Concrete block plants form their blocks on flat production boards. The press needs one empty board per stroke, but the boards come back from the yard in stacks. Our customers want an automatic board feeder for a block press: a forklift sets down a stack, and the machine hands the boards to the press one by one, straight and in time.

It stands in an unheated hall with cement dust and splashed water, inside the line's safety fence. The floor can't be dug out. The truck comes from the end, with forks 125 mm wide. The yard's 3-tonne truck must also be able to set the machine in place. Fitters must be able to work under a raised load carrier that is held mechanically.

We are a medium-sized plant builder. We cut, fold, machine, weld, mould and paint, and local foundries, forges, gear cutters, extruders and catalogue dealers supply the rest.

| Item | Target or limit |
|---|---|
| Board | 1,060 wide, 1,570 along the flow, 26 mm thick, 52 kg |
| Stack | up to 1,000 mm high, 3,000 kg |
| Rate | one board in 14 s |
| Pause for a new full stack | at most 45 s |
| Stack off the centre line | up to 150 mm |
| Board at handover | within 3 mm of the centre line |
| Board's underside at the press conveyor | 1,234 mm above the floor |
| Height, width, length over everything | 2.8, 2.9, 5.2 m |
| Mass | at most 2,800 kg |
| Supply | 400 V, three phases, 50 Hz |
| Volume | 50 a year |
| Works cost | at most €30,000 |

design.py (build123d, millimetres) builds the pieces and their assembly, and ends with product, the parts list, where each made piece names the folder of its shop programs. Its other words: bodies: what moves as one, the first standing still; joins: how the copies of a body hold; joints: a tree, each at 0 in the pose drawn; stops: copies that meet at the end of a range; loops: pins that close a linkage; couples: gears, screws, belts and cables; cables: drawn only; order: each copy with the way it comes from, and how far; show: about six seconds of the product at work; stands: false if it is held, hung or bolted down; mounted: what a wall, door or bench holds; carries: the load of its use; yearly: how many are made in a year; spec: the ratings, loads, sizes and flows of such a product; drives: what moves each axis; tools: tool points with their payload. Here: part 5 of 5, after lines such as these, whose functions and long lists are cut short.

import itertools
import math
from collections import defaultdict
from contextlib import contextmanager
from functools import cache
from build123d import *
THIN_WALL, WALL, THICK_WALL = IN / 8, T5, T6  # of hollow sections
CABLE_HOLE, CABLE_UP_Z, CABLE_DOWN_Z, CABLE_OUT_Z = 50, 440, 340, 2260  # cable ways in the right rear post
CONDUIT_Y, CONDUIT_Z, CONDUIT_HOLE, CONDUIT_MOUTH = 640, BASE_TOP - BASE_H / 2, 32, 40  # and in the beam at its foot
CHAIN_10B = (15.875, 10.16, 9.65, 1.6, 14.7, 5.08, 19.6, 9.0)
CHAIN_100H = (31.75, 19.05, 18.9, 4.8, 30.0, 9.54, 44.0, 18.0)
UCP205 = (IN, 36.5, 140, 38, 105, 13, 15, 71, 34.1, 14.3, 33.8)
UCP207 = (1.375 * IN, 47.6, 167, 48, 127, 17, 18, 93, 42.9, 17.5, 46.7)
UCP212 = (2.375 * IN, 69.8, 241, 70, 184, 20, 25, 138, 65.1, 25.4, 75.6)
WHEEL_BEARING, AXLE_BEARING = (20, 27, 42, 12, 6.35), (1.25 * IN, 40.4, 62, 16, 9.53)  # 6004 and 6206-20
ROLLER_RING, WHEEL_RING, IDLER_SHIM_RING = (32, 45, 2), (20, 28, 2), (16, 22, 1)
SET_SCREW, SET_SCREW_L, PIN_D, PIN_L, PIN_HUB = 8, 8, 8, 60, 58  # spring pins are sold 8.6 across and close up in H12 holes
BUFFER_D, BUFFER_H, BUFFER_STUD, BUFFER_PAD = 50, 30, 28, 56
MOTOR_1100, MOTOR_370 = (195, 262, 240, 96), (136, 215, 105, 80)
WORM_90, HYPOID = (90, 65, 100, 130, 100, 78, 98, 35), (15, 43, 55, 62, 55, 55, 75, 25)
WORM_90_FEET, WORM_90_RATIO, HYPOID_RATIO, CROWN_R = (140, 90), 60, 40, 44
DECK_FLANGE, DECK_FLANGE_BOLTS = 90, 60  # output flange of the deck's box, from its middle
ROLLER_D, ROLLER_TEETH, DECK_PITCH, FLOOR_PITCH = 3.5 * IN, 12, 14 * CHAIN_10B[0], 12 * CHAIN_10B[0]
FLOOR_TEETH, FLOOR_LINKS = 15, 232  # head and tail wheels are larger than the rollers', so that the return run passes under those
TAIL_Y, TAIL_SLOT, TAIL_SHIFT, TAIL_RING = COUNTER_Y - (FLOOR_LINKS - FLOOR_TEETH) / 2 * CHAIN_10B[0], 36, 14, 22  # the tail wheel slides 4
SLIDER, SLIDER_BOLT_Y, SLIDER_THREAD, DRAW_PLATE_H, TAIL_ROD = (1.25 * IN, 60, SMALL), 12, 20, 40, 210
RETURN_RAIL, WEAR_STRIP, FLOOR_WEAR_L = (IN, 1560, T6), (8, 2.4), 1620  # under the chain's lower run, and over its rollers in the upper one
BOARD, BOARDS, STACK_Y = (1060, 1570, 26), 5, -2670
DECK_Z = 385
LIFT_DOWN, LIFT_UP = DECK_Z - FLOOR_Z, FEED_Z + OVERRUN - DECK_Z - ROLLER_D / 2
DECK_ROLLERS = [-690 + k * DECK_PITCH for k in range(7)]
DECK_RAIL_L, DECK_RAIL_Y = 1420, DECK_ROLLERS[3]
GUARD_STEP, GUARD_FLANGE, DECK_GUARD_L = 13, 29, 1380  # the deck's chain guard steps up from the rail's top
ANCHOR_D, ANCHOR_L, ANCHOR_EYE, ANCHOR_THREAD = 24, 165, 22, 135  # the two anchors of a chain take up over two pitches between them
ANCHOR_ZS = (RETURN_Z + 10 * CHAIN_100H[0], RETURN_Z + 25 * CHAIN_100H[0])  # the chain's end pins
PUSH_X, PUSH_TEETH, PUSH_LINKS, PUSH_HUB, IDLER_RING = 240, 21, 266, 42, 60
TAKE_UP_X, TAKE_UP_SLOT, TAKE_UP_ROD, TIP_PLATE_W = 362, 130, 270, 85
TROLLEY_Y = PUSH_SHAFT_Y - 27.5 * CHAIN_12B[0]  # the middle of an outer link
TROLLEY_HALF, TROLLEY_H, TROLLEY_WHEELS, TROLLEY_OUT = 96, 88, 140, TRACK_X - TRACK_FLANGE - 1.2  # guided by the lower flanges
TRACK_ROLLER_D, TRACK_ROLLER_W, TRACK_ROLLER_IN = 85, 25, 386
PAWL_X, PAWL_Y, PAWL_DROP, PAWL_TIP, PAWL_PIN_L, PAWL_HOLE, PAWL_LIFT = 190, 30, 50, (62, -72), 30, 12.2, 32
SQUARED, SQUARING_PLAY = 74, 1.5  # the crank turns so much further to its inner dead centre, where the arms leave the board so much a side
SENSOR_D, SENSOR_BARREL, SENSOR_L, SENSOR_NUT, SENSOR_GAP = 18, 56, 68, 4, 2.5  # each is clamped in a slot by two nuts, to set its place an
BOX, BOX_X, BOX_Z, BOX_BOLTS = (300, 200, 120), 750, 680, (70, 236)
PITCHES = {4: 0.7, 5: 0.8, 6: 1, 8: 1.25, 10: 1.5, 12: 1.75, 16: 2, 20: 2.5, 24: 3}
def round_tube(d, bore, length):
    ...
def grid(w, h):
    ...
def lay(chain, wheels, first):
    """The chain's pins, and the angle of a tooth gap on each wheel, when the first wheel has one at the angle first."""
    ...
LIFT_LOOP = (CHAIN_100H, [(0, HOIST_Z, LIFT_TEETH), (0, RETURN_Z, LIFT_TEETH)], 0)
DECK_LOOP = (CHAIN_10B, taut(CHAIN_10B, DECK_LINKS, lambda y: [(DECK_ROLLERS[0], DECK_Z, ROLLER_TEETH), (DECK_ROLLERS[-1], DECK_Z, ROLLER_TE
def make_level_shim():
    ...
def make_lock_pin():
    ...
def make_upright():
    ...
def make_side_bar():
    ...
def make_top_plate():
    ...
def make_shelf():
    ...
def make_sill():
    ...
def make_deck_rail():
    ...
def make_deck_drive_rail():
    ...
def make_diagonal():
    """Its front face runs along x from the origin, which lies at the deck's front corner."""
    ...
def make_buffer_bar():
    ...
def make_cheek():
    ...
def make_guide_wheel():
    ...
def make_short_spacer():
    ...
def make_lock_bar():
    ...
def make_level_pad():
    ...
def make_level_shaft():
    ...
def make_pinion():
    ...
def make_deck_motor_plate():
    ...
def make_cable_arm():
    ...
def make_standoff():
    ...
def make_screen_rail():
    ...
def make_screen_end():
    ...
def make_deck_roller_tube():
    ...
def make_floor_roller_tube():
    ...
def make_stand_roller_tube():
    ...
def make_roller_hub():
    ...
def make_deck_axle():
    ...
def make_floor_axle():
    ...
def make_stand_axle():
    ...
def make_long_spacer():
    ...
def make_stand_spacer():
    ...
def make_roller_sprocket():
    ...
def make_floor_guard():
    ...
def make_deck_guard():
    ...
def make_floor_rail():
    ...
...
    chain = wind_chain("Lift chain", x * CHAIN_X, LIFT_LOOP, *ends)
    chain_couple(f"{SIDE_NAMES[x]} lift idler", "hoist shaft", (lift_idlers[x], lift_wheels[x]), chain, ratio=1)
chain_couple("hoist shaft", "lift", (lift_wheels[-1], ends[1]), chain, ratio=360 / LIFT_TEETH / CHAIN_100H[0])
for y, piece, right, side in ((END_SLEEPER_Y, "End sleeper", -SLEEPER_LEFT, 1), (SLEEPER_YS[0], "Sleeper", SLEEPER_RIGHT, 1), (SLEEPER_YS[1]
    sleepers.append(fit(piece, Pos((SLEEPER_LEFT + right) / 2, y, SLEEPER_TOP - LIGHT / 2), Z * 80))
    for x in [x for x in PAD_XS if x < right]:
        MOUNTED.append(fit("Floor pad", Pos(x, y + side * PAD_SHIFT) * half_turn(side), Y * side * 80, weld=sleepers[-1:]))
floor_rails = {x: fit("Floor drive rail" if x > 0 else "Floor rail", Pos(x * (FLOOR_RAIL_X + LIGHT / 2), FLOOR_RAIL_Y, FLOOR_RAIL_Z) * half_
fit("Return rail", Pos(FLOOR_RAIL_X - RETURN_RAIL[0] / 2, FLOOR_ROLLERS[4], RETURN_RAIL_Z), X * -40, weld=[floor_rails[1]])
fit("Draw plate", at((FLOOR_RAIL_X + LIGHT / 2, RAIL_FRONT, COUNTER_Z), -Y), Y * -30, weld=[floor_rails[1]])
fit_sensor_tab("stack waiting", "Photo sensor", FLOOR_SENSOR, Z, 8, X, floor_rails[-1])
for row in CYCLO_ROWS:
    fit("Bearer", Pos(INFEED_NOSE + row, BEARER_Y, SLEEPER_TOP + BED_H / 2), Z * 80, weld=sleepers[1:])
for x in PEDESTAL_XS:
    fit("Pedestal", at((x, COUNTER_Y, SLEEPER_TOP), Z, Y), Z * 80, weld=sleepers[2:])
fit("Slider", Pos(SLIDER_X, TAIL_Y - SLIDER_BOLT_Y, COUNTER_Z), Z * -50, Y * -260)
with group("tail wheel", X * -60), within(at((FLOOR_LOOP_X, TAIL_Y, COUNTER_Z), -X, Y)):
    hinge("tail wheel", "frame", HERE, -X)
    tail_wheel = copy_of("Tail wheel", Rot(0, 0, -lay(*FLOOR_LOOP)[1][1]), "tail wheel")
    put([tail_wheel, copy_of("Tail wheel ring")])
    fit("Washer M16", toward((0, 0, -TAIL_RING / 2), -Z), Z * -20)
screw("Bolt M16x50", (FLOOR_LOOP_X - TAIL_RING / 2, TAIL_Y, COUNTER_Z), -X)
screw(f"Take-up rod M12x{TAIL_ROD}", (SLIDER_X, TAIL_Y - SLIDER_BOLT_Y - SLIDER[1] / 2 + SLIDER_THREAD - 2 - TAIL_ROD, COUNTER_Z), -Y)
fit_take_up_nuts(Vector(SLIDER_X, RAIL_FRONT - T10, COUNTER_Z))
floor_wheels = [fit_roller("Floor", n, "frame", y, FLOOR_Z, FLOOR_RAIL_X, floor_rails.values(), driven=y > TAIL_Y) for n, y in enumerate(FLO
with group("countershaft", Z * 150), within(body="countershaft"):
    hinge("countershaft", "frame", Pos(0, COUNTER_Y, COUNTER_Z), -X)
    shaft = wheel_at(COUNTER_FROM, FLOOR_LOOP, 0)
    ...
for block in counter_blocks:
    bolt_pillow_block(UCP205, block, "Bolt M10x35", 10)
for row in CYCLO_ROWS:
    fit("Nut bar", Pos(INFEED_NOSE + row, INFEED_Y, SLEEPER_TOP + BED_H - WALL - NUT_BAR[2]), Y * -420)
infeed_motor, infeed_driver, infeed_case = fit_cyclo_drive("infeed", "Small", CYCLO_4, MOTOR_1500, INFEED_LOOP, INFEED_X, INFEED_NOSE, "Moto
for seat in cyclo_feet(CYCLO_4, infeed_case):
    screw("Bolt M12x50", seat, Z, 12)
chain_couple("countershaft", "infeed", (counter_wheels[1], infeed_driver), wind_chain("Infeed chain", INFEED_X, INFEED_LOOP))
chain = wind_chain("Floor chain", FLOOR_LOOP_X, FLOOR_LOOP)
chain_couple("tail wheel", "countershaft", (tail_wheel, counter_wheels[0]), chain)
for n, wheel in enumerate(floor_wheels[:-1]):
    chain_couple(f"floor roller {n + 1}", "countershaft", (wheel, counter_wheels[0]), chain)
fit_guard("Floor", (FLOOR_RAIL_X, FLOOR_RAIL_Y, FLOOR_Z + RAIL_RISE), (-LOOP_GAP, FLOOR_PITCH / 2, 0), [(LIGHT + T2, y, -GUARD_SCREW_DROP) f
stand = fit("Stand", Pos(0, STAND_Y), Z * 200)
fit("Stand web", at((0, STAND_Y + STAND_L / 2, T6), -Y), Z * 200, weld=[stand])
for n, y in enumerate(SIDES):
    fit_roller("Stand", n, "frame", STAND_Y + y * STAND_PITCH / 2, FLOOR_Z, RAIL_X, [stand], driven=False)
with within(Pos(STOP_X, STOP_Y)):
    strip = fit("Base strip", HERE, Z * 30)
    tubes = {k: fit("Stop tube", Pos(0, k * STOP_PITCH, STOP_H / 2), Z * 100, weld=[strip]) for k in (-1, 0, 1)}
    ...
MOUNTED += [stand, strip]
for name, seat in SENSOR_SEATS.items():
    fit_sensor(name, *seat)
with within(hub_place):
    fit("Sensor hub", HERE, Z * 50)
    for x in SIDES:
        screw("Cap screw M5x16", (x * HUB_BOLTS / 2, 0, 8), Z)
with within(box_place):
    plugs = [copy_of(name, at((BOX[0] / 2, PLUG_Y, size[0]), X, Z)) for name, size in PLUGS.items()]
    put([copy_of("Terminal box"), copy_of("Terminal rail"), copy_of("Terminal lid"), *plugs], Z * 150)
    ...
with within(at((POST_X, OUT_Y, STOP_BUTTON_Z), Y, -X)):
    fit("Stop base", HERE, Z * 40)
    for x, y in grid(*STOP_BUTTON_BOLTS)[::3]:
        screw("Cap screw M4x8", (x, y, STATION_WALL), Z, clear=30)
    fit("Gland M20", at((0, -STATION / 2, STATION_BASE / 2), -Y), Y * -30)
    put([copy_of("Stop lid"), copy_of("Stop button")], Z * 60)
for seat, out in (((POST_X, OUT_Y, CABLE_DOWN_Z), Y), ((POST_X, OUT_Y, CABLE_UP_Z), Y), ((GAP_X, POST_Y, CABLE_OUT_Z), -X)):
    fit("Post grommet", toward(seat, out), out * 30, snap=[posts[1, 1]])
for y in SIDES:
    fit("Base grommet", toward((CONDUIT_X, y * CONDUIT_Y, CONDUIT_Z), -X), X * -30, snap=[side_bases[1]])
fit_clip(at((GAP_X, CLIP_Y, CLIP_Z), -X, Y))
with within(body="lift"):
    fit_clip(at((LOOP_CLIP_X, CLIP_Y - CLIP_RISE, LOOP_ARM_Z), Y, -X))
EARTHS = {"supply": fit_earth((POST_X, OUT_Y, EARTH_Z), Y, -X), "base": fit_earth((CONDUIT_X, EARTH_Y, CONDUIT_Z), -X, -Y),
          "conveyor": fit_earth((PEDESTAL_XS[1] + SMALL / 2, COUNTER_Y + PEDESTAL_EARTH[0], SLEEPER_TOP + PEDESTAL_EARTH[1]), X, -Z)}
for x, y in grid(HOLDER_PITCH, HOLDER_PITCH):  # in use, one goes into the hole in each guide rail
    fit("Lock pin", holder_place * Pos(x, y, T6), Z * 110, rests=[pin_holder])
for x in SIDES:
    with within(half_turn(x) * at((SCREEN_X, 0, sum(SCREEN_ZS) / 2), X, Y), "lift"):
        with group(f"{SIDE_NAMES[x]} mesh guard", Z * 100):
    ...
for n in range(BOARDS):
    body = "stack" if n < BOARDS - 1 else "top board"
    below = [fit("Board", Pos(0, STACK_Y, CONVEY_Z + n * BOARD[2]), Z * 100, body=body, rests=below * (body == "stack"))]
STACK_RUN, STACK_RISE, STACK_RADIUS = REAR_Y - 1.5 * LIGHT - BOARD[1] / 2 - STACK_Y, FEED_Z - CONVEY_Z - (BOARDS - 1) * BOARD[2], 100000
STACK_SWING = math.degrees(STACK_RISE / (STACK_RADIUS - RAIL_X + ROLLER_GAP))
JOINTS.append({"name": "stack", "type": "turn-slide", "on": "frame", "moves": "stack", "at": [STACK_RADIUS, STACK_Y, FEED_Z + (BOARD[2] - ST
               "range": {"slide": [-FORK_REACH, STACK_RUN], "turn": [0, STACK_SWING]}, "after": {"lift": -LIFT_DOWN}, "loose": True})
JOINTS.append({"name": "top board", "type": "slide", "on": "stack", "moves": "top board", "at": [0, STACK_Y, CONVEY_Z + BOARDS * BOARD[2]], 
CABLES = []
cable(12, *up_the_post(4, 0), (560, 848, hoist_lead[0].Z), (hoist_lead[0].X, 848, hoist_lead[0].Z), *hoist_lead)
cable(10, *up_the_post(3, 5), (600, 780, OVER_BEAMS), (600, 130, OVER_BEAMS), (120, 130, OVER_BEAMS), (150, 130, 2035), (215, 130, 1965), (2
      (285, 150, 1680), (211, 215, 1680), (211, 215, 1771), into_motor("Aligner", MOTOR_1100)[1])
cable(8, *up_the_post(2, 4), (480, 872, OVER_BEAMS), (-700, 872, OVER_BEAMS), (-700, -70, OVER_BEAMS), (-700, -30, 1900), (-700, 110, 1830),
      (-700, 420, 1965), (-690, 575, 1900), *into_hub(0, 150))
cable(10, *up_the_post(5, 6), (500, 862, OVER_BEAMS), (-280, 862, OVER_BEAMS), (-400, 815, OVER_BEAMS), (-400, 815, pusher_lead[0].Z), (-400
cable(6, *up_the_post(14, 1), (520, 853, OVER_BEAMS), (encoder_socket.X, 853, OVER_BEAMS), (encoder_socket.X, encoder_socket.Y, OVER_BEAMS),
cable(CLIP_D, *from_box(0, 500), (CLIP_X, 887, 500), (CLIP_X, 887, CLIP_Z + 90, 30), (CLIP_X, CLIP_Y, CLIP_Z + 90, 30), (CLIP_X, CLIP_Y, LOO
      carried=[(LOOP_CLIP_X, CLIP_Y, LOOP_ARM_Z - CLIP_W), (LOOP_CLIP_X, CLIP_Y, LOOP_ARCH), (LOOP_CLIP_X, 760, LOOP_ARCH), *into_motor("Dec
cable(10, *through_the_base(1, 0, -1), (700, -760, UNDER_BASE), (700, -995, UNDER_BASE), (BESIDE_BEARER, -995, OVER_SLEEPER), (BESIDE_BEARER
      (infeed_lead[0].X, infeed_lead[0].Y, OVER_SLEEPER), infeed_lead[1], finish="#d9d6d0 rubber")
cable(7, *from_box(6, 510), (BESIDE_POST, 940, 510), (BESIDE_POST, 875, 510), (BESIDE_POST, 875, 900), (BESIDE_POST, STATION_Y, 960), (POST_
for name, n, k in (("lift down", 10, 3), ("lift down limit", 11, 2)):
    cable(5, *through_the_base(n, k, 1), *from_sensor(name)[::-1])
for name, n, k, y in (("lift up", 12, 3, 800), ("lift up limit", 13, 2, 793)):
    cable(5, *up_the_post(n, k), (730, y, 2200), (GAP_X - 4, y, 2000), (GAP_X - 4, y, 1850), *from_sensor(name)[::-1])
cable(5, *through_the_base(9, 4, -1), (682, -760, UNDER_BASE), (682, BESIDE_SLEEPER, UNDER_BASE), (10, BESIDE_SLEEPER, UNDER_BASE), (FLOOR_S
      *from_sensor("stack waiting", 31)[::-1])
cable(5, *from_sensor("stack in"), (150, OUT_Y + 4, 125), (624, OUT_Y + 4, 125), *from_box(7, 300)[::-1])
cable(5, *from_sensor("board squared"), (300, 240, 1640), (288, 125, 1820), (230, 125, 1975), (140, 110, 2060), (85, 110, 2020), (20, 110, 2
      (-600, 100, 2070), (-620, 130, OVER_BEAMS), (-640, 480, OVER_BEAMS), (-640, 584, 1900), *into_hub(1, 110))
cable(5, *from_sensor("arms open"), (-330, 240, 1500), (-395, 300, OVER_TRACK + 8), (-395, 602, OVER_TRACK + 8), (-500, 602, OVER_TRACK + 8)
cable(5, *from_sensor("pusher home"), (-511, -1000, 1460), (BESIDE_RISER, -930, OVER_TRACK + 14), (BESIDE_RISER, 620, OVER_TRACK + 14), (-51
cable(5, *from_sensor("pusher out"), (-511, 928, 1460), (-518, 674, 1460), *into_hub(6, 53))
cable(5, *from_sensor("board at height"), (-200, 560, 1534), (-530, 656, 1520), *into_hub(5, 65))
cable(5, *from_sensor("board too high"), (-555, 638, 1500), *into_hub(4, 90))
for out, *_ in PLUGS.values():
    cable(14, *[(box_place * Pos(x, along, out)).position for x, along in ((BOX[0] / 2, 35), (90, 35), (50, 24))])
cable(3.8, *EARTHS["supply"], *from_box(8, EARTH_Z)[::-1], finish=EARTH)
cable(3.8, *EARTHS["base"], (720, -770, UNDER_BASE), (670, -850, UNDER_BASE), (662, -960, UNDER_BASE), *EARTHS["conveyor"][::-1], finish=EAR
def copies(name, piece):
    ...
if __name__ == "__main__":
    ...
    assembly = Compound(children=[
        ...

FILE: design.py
        *copies("Deck drive rail", make_deck_drive_rail()),  # Deck drive rail
        *copies("Deck rail", make_deck_rail()),  # Deck rail
        *copies("Sill", make_sill()),  # Sill
        *copies("Diagonal", make_diagonal()),  # Diagonal
        *copies("Upright", make_upright()),  # Upright
        *copies("Side bar", make_side_bar()),  # Side bar
        *copies("Top plate", make_top_plate()),  # Top plate
        *copies("Shelf", make_shelf()),  # Shelf
        *copies("Anchor", make_anchor()),  # Anchor
        *copies("Nut M24", nut(24)),  # Nut M24
        *copies("Washer M24", washer(24)),  # Washer M24
        *copies("Buffer bar", make_buffer_bar()),  # Buffer bar
        *copies("Level pad", make_level_pad()),  # Level pad
        *copies("Standoff", make_standoff()),  # Standoff
        *copies("Cheek", make_cheek()),  # Cheek
        *copies("Lock bar", make_lock_bar()),  # Lock bar
        *copies("Guide wheel", make_guide_wheel()),  # Guide wheel
        *copies("Bearing outer ring", bearing_outer(WHEEL_BEARING)),  # Bearing outer ring
        *copies("Bearing inner ring", bearing_inner(WHEEL_BEARING)),  # Bearing inner ring
        *copies("Short spacer", make_short_spacer()),  # Short spacer
        *copies("Wheel shim ring", shim_ring(WHEEL_RING)),  # Wheel shim ring
        *copies("Axle bolt M20x120", hex_bolt(20, 120)),  # Axle bolt M20x120
        *copies("Lock nut M20", lock_nut(20)),  # Lock nut M20
        *copies("Level shim", make_level_shim()),  # Level shim
        *copies("Level shaft", make_level_shaft()),  # Level shaft
        *copies("Pinion", make_pinion()),  # Pinion
        *copies("Deck roller tube", make_deck_roller_tube()),  # Deck roller tube
        *copies("Roller hub", make_roller_hub()),  # Roller hub
        *copies("Axle bearing outer ring", bearing_outer(AXLE_BEARING)),  # Axle bearing outer ring
        *copies("Axle bearing inner ring", bearing_inner(AXLE_BEARING)),  # Axle bearing inner ring
        *copies("Roller sprocket", make_roller_sprocket()),  # Roller sprocket
        *copies("Deck axle", make_deck_axle()),  # Deck axle
        *copies("Long spacer", make_long_spacer()),  # Long spacer
        *copies("Roller shim ring", shim_ring(ROLLER_RING)),  # Roller shim ring
        *copies("Deck motor plate", make_deck_motor_plate()),  # Deck motor plate
        *copies("Cable arm", make_cable_arm()),  # Cable arm
        *copies("Deck hypoid case", make_deck_case()),  # Deck hypoid case
        *copies("Deck hypoid output", make_deck_output()),  # Deck hypoid output
        *copies("Deck motor housing", motor_housing(MOTOR_370)),  # Deck motor housing
        *copies("Deck motor rotor", make_deck_rotor()),  # Deck motor rotor
        *copies("Deck motor cowl", motor_cowl(MOTOR_370)),  # Deck motor cowl
        *copies("Washer M8", washer(8)),  # Washer M8
        *copies("Bolt M8x30", hex_bolt(8, 30)),  # Bolt M8x30
        *copies("Deck sprocket", sprocket(*SPROCKETS["Deck sprocket"])),  # Deck sprocket
        *copies("Deck chain", roller_chain(CHAINS["Deck chain"])),  # Deck chain
        *copies("Deck guard", make_deck_guard()),  # Deck guard
        *copies("Deck wear strip", wear_strip(DECK_GUARD_L)),  # Deck wear strip
        *copies("Button screw M6x10", make_button_screw()),  # Button screw M6x10
        *copies("End sleeper", make_end_sleeper()),  # End sleeper
        *copies("Floor pad", make_floor_pad()),  # Floor pad
        *copies("Sleeper", make_sleeper()),  # Sleeper
        *copies("Floor rail", make_floor_rail()),  # Floor rail
        *copies("Floor drive rail", make_floor_drive_rail()),  # Floor drive rail
        *copies("Return rail", make_return_rail()),  # Return rail
        *copies("Draw plate", make_draw_plate()),  # Draw plate
        *copies("Bearer", make_bearer()),  # Bearer
        *copies("Pedestal", make_pedestal()),  # Pedestal
        *copies("Slider", make_slider()),  # Slider
        *copies("Tail wheel", sprocket(CHAIN_10B, FLOOR_TEETH, TAIL_RIM + 0.1, 44, 13, back=4)),  # Tail wheel
        *copies("Tail wheel ring", round_tube(TAIL_RIM, 16, TAIL_RING)),  # Tail wheel ring
        *copies("Take-up rod M12x210", shank(12, TAIL_ROD)),  # Take-up rod M12x210
        *copies("Floor roller tube", make_floor_roller_tube()),  # Floor roller tube
        *copies("Floor axle", make_floor_axle()),  # Floor axle
        *copies("Countershaft", make_countershaft()),  # Countershaft
        *copies("UCP205 housing", pillow_block(UCP205)),  # UCP205 housing
        *copies("UCP205 ring", pillow_ring(UCP205)),  # UCP205 ring
        *copies("Countershaft key", parallel_key(*KEYS["Countershaft key"])),  # Countershaft key
        *copies("Floor sprocket", sprocket(*SPROCKETS["Floor sprocket"])),  # Floor sprocket
        *copies("Countershaft sprocket", sprocket(*SPROCKETS["Countershaft sprocket"])),  # Countershaft sprocket
        *copies("Washer M10", washer(10)),  # Washer M10
        *copies("Bolt M10x35", hex_bolt(10, 35)),  # Bolt M10x35
        *copies("Nut bar", make_nut_bar()),  # Nut bar
        *copies("Infeed chain", roller_chain(CHAINS["Infeed chain"])),  # Infeed chain
        *copies("Floor chain", roller_chain(CHAINS["Floor chain"])),  # Floor chain
        *copies("Floor guard", make_floor_guard()),  # Floor guard
        *copies("Floor wear strip", wear_strip(FLOOR_WEAR_L)),  # Floor wear strip
        *copies("Stand", make_stand()),  # Stand
        *copies("Stand web", make_stand_web()),  # Stand web
        *copies("Stand roller tube", make_stand_roller_tube()),  # Stand roller tube
        *copies("Stand axle", make_stand_axle()),  # Stand axle
        *copies("Stand spacer", make_stand_spacer()),  # Stand spacer
        *copies("Base strip", make_base_strip()),  # Base strip
        *copies("Stop tube", make_stop_tube()),  # Stop tube
        *copies("Top strip", make_top_strip()),  # Top strip
        *copies("Stop leg", make_stop_leg()),  # Stop leg
        *copies("Stop brace", make_stop_brace()),  # Stop brace
        *copies("Limit switch", make_sensor()),  # Limit switch
        *copies("Photo sensor", make_sensor()),  # Photo sensor
        *copies("Sensor hub", make_sensor_hub()),  # Sensor hub
        *copies("Cap screw M5x16", socket_screw(5, 16, 8.5, 5, 4)),  # Cap screw M5x16
        *copies("Power plug", bulkhead_plug(PLUGS["Power plug"])),  # Power plug
        *copies("Signal plug", bulkhead_plug(PLUGS["Signal plug"])),  # Signal plug
        *copies("Terminal box", make_terminal_box()),  # Terminal box
        *copies("Terminal rail", make_terminal_rail()),  # Terminal rail
        *copies("Terminal lid", make_terminal_lid()),  # Terminal lid
        *copies("Gland M20", gland(20, 13, 24, 28)),  # Gland M20
        *copies("Gland M12", gland(12, 6.5, 15, 20)),  # Gland M12
        *copies("Stop base", make_stop_base()),  # Stop base
        *copies("Cap screw M4x8", socket_screw(4, 8, 7, 4, 3)),  # Cap screw M4x8
        *copies("Stop lid", make_stop_lid()),  # Stop lid
        *copies("Stop button", make_stop_button()),  # Stop button
        *copies("Post grommet", grommet(CABLE_HOLE)),  # Post grommet
        *copies("Base grommet", grommet(CONDUIT_HOLE)),  # Base grommet
        *copies("Clip band", make_clip_band()),  # Clip band
        *copies("Clip liner", make_clip_liner()),  # Clip liner
        *copies("Washer M5", washer(5)),  # Washer M5
        *copies("Cap screw M5x8", socket_screw(5, 8, 8.5, 5, 4)),  # Cap screw M5x8
        *copies("Earth lug", make_earth_lug()),  # Earth lug
        *copies("Washer M6", washer(6)),  # Washer M6
        *copies("Bolt M6x10", hex_bolt(6, 10)),  # Bolt M6x10
        *copies("Lock pin", make_lock_pin()),  # Lock pin
        *copies("Screen rail", make_screen_rail()),  # Screen rail
        *copies("Screen end", make_screen_end()),  # Screen end
        *copies("Mesh", make_mesh()),  # Mesh
        *copies("Cap screw M10x20", socket_screw(10, 20, 16, 10, 8)),  # Cap screw M10x20
        *copies("Board", make_board()),  # Board
    ])


WHITE, BLUE, TEAL, GREY, PALE, OLIVE, ZINC = "#ece8e2 paint", "#1d3f9e paint", "#2f6577 paint", "#77787c paint", "#e6dfc8 paint", "#4a4726 paint", "zinc steel"
S235, S355, C45, CRMO = "mild steel S235", "structural steel S355", "steel C45", "alloy steel 42CrMo4"
MADE = {
    (S235, WHITE): ["Foot", "Post", "Cable post", "Post cap", "Side base", "Side beam", "Front base", "Rear base", "Rear rail", "Stack guide", "End beam", "Cross beam", "Pivot pad",
                    "Hoist plate", "Saddle", "Bearing pad", "Return bracket", "Entry guide", "Side fascia", "Front fascia", "Guide rail", "Rail cap", "Sensor tab", "Outrigger", "Lap plate",
                    "Track", "Sensor track", "Tie", "Tail plate", "Tip plate", "Tip block", "Keeper", "Jack block", "Buffer pad", "Switch plate", "Limit tab", "Pin holder",
                    "Riser", "Tall riser", "Aligner bridge", "Pusher bridge", "Idler sleeve", "Trolley beam", "Trolley side", "Chain block",
                    "Pawl lug", "Arm", "Rung", "Stile", "Arm eye", "Rod", "Floor pad", "Sleeper", "End sleeper", "Floor rail", "Floor drive rail", "Return rail", "Draw plate",
                    "Bearer", "Pedestal", "Floor guard", "Floor roller tube", "Stand", "Base strip", "Stop tube", "Top strip", "Stop leg", "Stop brace"],
    (S235, BLUE): ["Deck beam", "Deck rail", "Deck drive rail", "Sill", "Diagonal", "Upright", "Side bar", "Top plate", "Shelf", "Buffer bar", "Level pad", "Standoff", "Cheek",
                   "Lock bar", "Deck motor plate", "Cable arm", "Deck guard", "Screen rail", "Screen end", "Deck roller tube", "Stand roller tube", "Roller hub"],
    (S235, OLIVE): ["Stand web"],
    (S235, ZINC): ["Short spacer", "Long spacer", "Stand spacer", "Rod spacer", "Hoist shim", "Level shim", "Nut bar", "Slider"],
    (S355, WHITE): ["Rack"],
    (CRMO, WHITE): ["Hoist shaft", "Pusher shaft", "Countershaft"],  # quenched and tempered as sold
    (CRMO, ZINC): ["Lock pin"],
    (C45, WHITE): ["Idler axle"],
    (C45, BLUE): ["Level shaft", "Pinion", "Guide wheel", "Stand axle"],
    (C45, PALE): ["Crank"],
    (C45, "blackened steel"): ["Deck axle", "Floor axle", "Roller sprocket"],
    ("wear steel 450 HB", WHITE): ["Pawl"],
}
PIECES = {name: {"folder": name.lower().replace(" ", "_"), "material": material, "finish": finish} for (material, finish), names in MADE.items() for name in names}

STANDARDS = {"Bolt": "ISO4017", "Cap screw": "ISO4762", "Button screw": "ISO7380", "Set screw": "ISO4026", "Nut": "ISO4032", "Thin nut": "ISO4035", "Lock nut": "ISO7040", "Washer": "ISO7089", "Take-up rod": "ROD"}
for name in PLACES:
    kind, _, size = name.rpartition(" ")
    if kind in STANDARDS and name not in PIECES:
        PIECES[name] = {"bought": f"{STANDARDS[kind]} {size}"}


def thread(d, start, end, male=False, pitch=0):
    return {"male": male, "d": d, "pitch": pitch or PITCHES[d], "from": list(start), "to": list(end)}


PIECES["Idler axle"]["threads"] = [thread(12, (UCP207[0] / 2, 0, z * TAKE_UP_X), (-UCP207[0] / 2, 0, z * TAKE_UP_X)) for z in SIDES]
PIECES["Slider"]["threads"] = [thread(16, (-SLIDER[0] / 2, SLIDER_BOLT_Y, 0), (SLIDER[0] / 2, SLIDER_BOLT_Y, 0)), thread(12, (0, -SLIDER[1] / 2, 0), (0, SLIDER_THREAD - SLIDER[1] / 2, 0))]


def screw_hole(bore, outside, z):
    return [thread(SET_SCREW, (0, outside / 2, z), (0, bore / 2, z))]


def buy(what, parts, material="steel", finish=ZINC):
    """A bought unit; parts gives each piece's own words."""
    for name, words in parts.items():
        PIECES[name] = {"bought": what, "material": material, "finish": finish, **words}


def buy_geared_motor(what, kind, gear, grams, finish, gear_finish, threads=()):
    names = [f"{kind} {gear} case", f"{kind} {gear} output", f"{kind} motor housing", f"{kind} motor rotor", f"{kind} motor cowl", f"{kind} {gear} disc"]
    buy(what, {name: {"grams": 1000 * kg, "finish": colour} for name, kg, colour in zip(names, grams, (gear_finish, "steel", finish, "steel", finish, "steel"))})
    if threads:
        PIECES[names[0]]["threads"] = threads


buy_geared_motor("geared brake motor 400 V 4 kW, 1440 rpm, 80 N m spring brake, 24 V encoder, with cycloidal reducer 59:1", "Large", "reducer", (62, 22, 30, 14, 1.5, 4), TEAL, TEAL)
for name, grams in (("Brake", 8000), ("Brake disc", 1000), ("Encoder", 300)):
    PIECES[name] = {**PIECES["Large motor rotor"], "grams": grams}
buy_geared_motor("geared motor 400 V 1.5 kW, 1400 rpm, with cycloidal reducer 35:1", "Small", "reducer", (25, 8, 18, 6, 1, 1.5), TEAL, TEAL)
buy_geared_motor("geared motor 400 V 1.1 kW, 1400 rpm, with worm gearbox 60:1, size 90", "Aligner", "worm", (9, 4, 15, 5, 0.8), GREY, PALE,
                 [thread(12, (x, -WORM_90[4], z), (x, 24 - WORM_90[4], z)) for x, z in grid(*WORM_90_FEET)])
buy_geared_motor("geared motor 400 V 0.37 kW, 1400 rpm, with hypoid gearbox 40:1", "Deck", "hypoid", (3.5, 1.3, 4.5, 1.8, 0.3), BLUE, BLUE,
                 [thread(8, (x, y, DECK_FLANGE), (x, y, DECK_FLANGE - 16)) for x, y in grid(DECK_FLANGE_BOLTS, DECK_FLANGE_BOLTS)])
for name, size, grams, finish in (("UCP205", UCP205, 720, WHITE), ("UCP207", UCP207, 1380, BLUE), ("UCP212", UCP212, 4100, WHITE)):
    buy(f"pillow block bearing {name}, bore {size[0]:g}", {f"{name} housing": {"grams": grams, "material": "cast iron", "finish": finish},
                                                           f"{name} ring": {"threads": screw_hole(size[0], size[10], size[8] - size[9] - 5)}})
buy("BEARING 6004", {"Bearing outer ring": {}, "Bearing inner ring": {}})
buy("sealed ball bearing 31.75 x 62 x 16, 6206-20-2RS C3", {"Axle bearing outer ring": {}, "Axle bearing inner ring": {}})
for name, size in (("Roller shim ring", ROLLER_RING), ("Wheel shim ring", WHEEL_RING), ("Idler shim ring", IDLER_SHIM_RING)):
    buy("shim ring DIN 988, {} x {} x {}".format(*size), {name: {}}, finish="steel")
for name, (chain, teeth, bore, hub, length, key, *_) in SPROCKETS.items():
    buy(f"sprocket {CHAIN_NAMES[chain]}, {teeth} teeth, finished bore {bore:g}" + (", keyway in line with a tooth gap" if key else ""),
        {name: {"threads": screw_hole(bore, hub, length / 2)} if key else {}}, finish="blackened steel" if chain is CHAIN_100H else WHITE)
buy("idler sprocket 100H, 12 teeth, with sealed ball bearing, bore 16", {"Lift idler": {}, "Lift idler ring": {}}, finish="blackened steel")
buy("idler sprocket 10B, 15 teeth, with sealed ball bearing, bore 16", {"Tail wheel": {}, "Tail wheel ring": {}}, finish="blackened steel")
buy("idler sprocket 12B, 21 teeth, with insert ball bearing, bore 1 3/8 inch", {"Pusher idler": {}, "Pusher idler ring": {"threads": screw_hole(UCP207[0], UCP207[10], IDLER_RING / 2 - 5)}}, finish=WHITE)
for name, loop in {**CHAINS, "Lift chain": LIFT_LOOP}.items():
    links = len(lay(*loop)[0]) - (round((ANCHOR_ZS[1] - ANCHOR_ZS[0]) / CHAIN_100H[0]) if loop is LIFT_LOOP else 0)
    buy(f"roller chain {CHAIN_NAMES[loop[0]]}, {links} links" + (", high strength, 142 kN" if loop[0] is CHAIN_100H else ""), {name: {}}, finish="blackened steel" if loop[0] is CHAIN_100H or loop is DECK_LOOP else WHITE)
for name in CHAIN_ENDS:
    PIECES[name] = dict(PIECES["Lift chain"])
PIECES["Pusher chain"]["bought"] += ", one with K2 attachments"
PIECES["Pusher attachment"] = dict(PIECES["Pusher chain"])
buy("end bolt M24 for roller chain 100H, forged, 142 kN", {"Anchor": {"threads": [thread(ANCHOR_D, (0, 0, ANCHOR_L - ANCHOR_THREAD), (0, 0, ANCHOR_L), True)]}}, finish=BLUE)
buy("self-adhesive nylon wear strip 8 x 2.4, cut to length", {"Deck wear strip": {}, "Floor wear strip": {}}, "PA6", "white plastic")
buy("hexagon bolt with plain shank M20x120, ISO 4014, 8.8", {"Axle bolt M20x120": {"threads": [thread(20, (0, 0, -74), (0, 0, -120), True)]}})
buy(f"track roller {TRACK_ROLLER_D} x {TRACK_ROLLER_W} with sealed ball bearing, M16 hub", {"Track roller": {}, "Track roller hub": {"threads": [thread(16, (0, 0, TROLLEY_OUT - TRACK_ROLLER_IN), (0, 0, TRACK_ROLLER_W))]}})
buy("rod end M12, male", {"Rod end": {"threads": [thread(12, (21, 0, 0), (54, 0, 0), True)]}, "Rod end ball": {}})
buy("shoulder screw 20 x 40, M16, ISO 7379, 12.9", {"Pivot screw": {"threads": [thread(16, (0, 0, 0), (0, 0, -22), True)]}}, finish=WHITE)
buy("shoulder screw 12 x 30, M10, ISO 7379, 12.9", {"Pawl pin": {"threads": [thread(10, (0, 0, 0), (0, 0, -16), True)]}}, finish="blackened steel")
buy("wrapped composite bush 20 x 23 x 25", {"Bush": {"grams": 19}}, finish="tin-plated steel")
buy("slotted spring pin ISO 8752 8 x 60", {"Spring pin": {}}, "spring steel", "blackened steel")
for name, (key, length) in KEYS.items():
    buy(f"parallel key DIN6885 A {key[0]} x {key[1]} x {length}", {name: {}}, finish="steel")
buy("rubber buffer 50 x 30, one stud M10 x 28", {"Buffer": {"threads": [thread(10, (0, 0, 0), (0, 0, -BUFFER_STUD), True)]}}, "rubber", "black rubber")
buy("welded wire mesh 50 x 23 x 3, cut to size", {"Mesh": {}}, finish=BLUE)
SENSOR_THREAD = [thread(SENSOR_D, (0, 0, SENSOR_BARREL), (0, 0, 0), True, 1)]
buy("inductive proximity switch M18, flush, 24 V, PNP, range 5", {"Proximity switch": {"grams": 60, "threads": SENSOR_THREAD}}, "brass C360", "chrome")
buy("inductive safety switch M18, flush, 24 V, two safety outputs, range 5", {"Limit switch": {"grams": 70, "threads": SENSOR_THREAD}}, "brass C360", "chrome")
buy("laser photoelectric sensor M18 with background suppression, 24 V, PNP, set from 30 to 300", {"Photo sensor": {"grams": 60, "threads": SENSOR_THREAD}}, "brass C360", "chrome")
buy("hex lock nut M18x1, 24 across flats, 4 high", {"Sensor nut": {"threads": [thread(SENSOR_D, (0, 0, 0), (0, 0, SENSOR_NUT), pitch=1)]}}, "brass C360", "chrome")
buy("junction box for sensors, terminal sockets 6 x M12, IP67", {"Sensor hub": {"grams": 250}}, "PA6", "yellow plastic")
buy("terminal box 300 x 200 x 120, IP65, with 50 terminals, a 24-pole plug of size 24 B for 500 V 16 A and a 40-pole plug of size 16 B for signals", {
    "Terminal box": {"grams": 3200, "threads": [thread(d, (x, BOX[1] / 2, z), (x, BOX[1] / 2 - 6, z), pitch=1.5) for x, z, d in GLANDS]},
    "Terminal lid": {"grams": 700}, "Terminal rail": {"grams": 600, "material": "PA6"}, "Power plug": {"grams": 350}, "Signal plug": {"grams": 280}}, "aluminium A380", GREY)
for d in (20, 12):
    buy(f"cable gland M{d} x 1.5", {f"Gland M{d}": {"threads": [thread(d, (0, 0, 0), (0, 0, -9), True, 1.5)]}}, "PA6", "black plastic")

buy("emergency stop station 68 x 68, 40 mm head, 24 V, 2 NC", {
    "Stop base": {"grams": 71, "finish": "grey plastic", "threads": [thread(20, (0, -STATION / 2, STATION_BASE / 2), (0, STATION_WALL - STATION / 2, STATION_BASE / 2), pitch=1.5)]},
    "Stop lid": {"grams": 60}, "Stop button": {"grams": 28, "finish": "red plastic"}}, "ABS", "yellow plastic")
for name, d in (("Post grommet", CABLE_HOLE), ("Base grommet", CONDUIT_HOLE)):
    buy(f"rubber grommet for a {d} mm hole in {THICK_WALL} plate", {name: {}}, "rubber", "black rubber")
buy("P-clip 9 mm, band 12 wide, rubber-lined steel, M5", {"Clip band": {"grams": 5.2}, "Clip liner": {"grams": 1, "material": "rubber", "finish": "black rubber", "flexible": True}})
buy("bare ring terminal 6 mm2, M6", {"Earth lug": {}}, "copper", "tin")
buy("production board 1570 x 1060 x 26, fibre-filled PVC", {"Board": {"grams": 52000, "prop": True}}, "PVC", "#c8c7c9 plastic")

FEED_TURN = math.degrees(STACK_RUN / (ROLLER_D / 2))
PUSH_START = STACK_Y + STACK_RUN - BOARD[1] / 2 - 1 - (TROLLEY_Y + PAWL_Y + PAWL_TIP[0])  # the pawls stand just in front of the stack

product = {
    "name": "Automatic pallet feeder",
    "yearly": 50,
    "pieces": PIECES,
    "bodies": dict(BODIES),
    "joins": JOINS,
    "joints": JOINTS,
    "stops": STOPS,
    "loops": LOOPS,
    "couples": COUPLES,
    # Rated is what motor and gearing give at 50 Hz, peak the inverter's 150 %. The infeed's inverter matches its rollers' speed to the
    # deck's and is set to 160 N m, which spares the 10B chain in a jam; a full stack asks 75.
    "drives": [
        {"joint": "infeed", "by": infeed_motor, "rated": 310, "peak": 465, "speed": 240},
        {"joint": "deck", "by": deck_parts[2:4], "rated": 86, "peak": 129, "speed": 210},
        {"joint": "lift", "by": hoist_motor, "rated": 36000, "peak": 54000, "speed": 96, "brake": True},
        {"joint": "aligner", "by": aligner_parts[2:4], "rated": 310, "peak": 465, "speed": 140},
        {"joint": "pusher", "by": push_motor, "rated": 4200, "peak": 6300, "speed": 298},
    ],
    # The load lies on all seven deck rollers, which this rail and its twin carry
    "tools": [{"on": "Deck rail-1", "at": [0, DECK_RAIL_Y, DECK_Z + ROLLER_D / 2], "payload_kg": 3000}],
    # The line's cabinet holds the isolator, a breaker and an inverter for each motor, the hoist's braking resistor and brake relay,
    # a fused 24 V 4 A supply, the PLC and the safety relay. The power plug brings earth and the motors' leads at 400 V: hoist 8.5 A and its
    # brake 0.3 A, pusher 3.6 A, infeed 3.6 A, aligner 2.8 A, deck 1.1 A; each motor has its own cable with an earth core.
    # The smaller signal plug takes 24 V and the signals. The encoder, two lift switches, two limit switches and two stack sensors go straight
    # to the box; two pusher switches, two crank switches and two board sensors go by the hub's trunk. By the encoder the hoist slows to
    # 10 mm/s over the last 40 at each end, and so stops within 1 of its switch; it also tells when the last board has gone, and closes the brake
    # if the load runs away. The stop button's two contacts and the two limit switches drop the safety relay, which takes the torque off all
    # drives and lets the brake close. Tower and floor conveyor each have an earth wire; the deck motor's earth core earths the carriage.
    # A cable of several cores is drawn as one line
    "cables": CABLES,
    "order": ORDER,
    "show": [
        {"move": {"lift": -LIFT_DOWN, "pusher": PUSH_START, "aligner": SQUARED - 180}, "seconds": 1},
        {"move": {"infeed": FEED_TURN * ROLLER_TEETH / FLOOR_TEETH, "deck": FEED_TURN, "stack.slide": STACK_RUN}, "seconds": 2},
        {"move": {"lift": STACK_RISE - LIFT_DOWN, "stack.turn": STACK_SWING}, "seconds": 1.5},
        {"move": {"aligner": SQUARED}, "seconds": 0.6},
        {"move": {"aligner": SQUARED + 180}, "seconds": 0.6},
        {"move": {"pusher": PUSH_START + BOARD[1] / 2, "top board": BOARD[1] / 2}, "seconds": 1.5},
    ],
    "carries": [{"on": [f"Deck roller tube-{n + 1}" for n in range(len(DECK_ROLLERS))], "newtons": 29400}],
    "stands": False,
    "mounted": MOUNTED,
    "spec": {"grams": 2350000, "volts": 400},
}
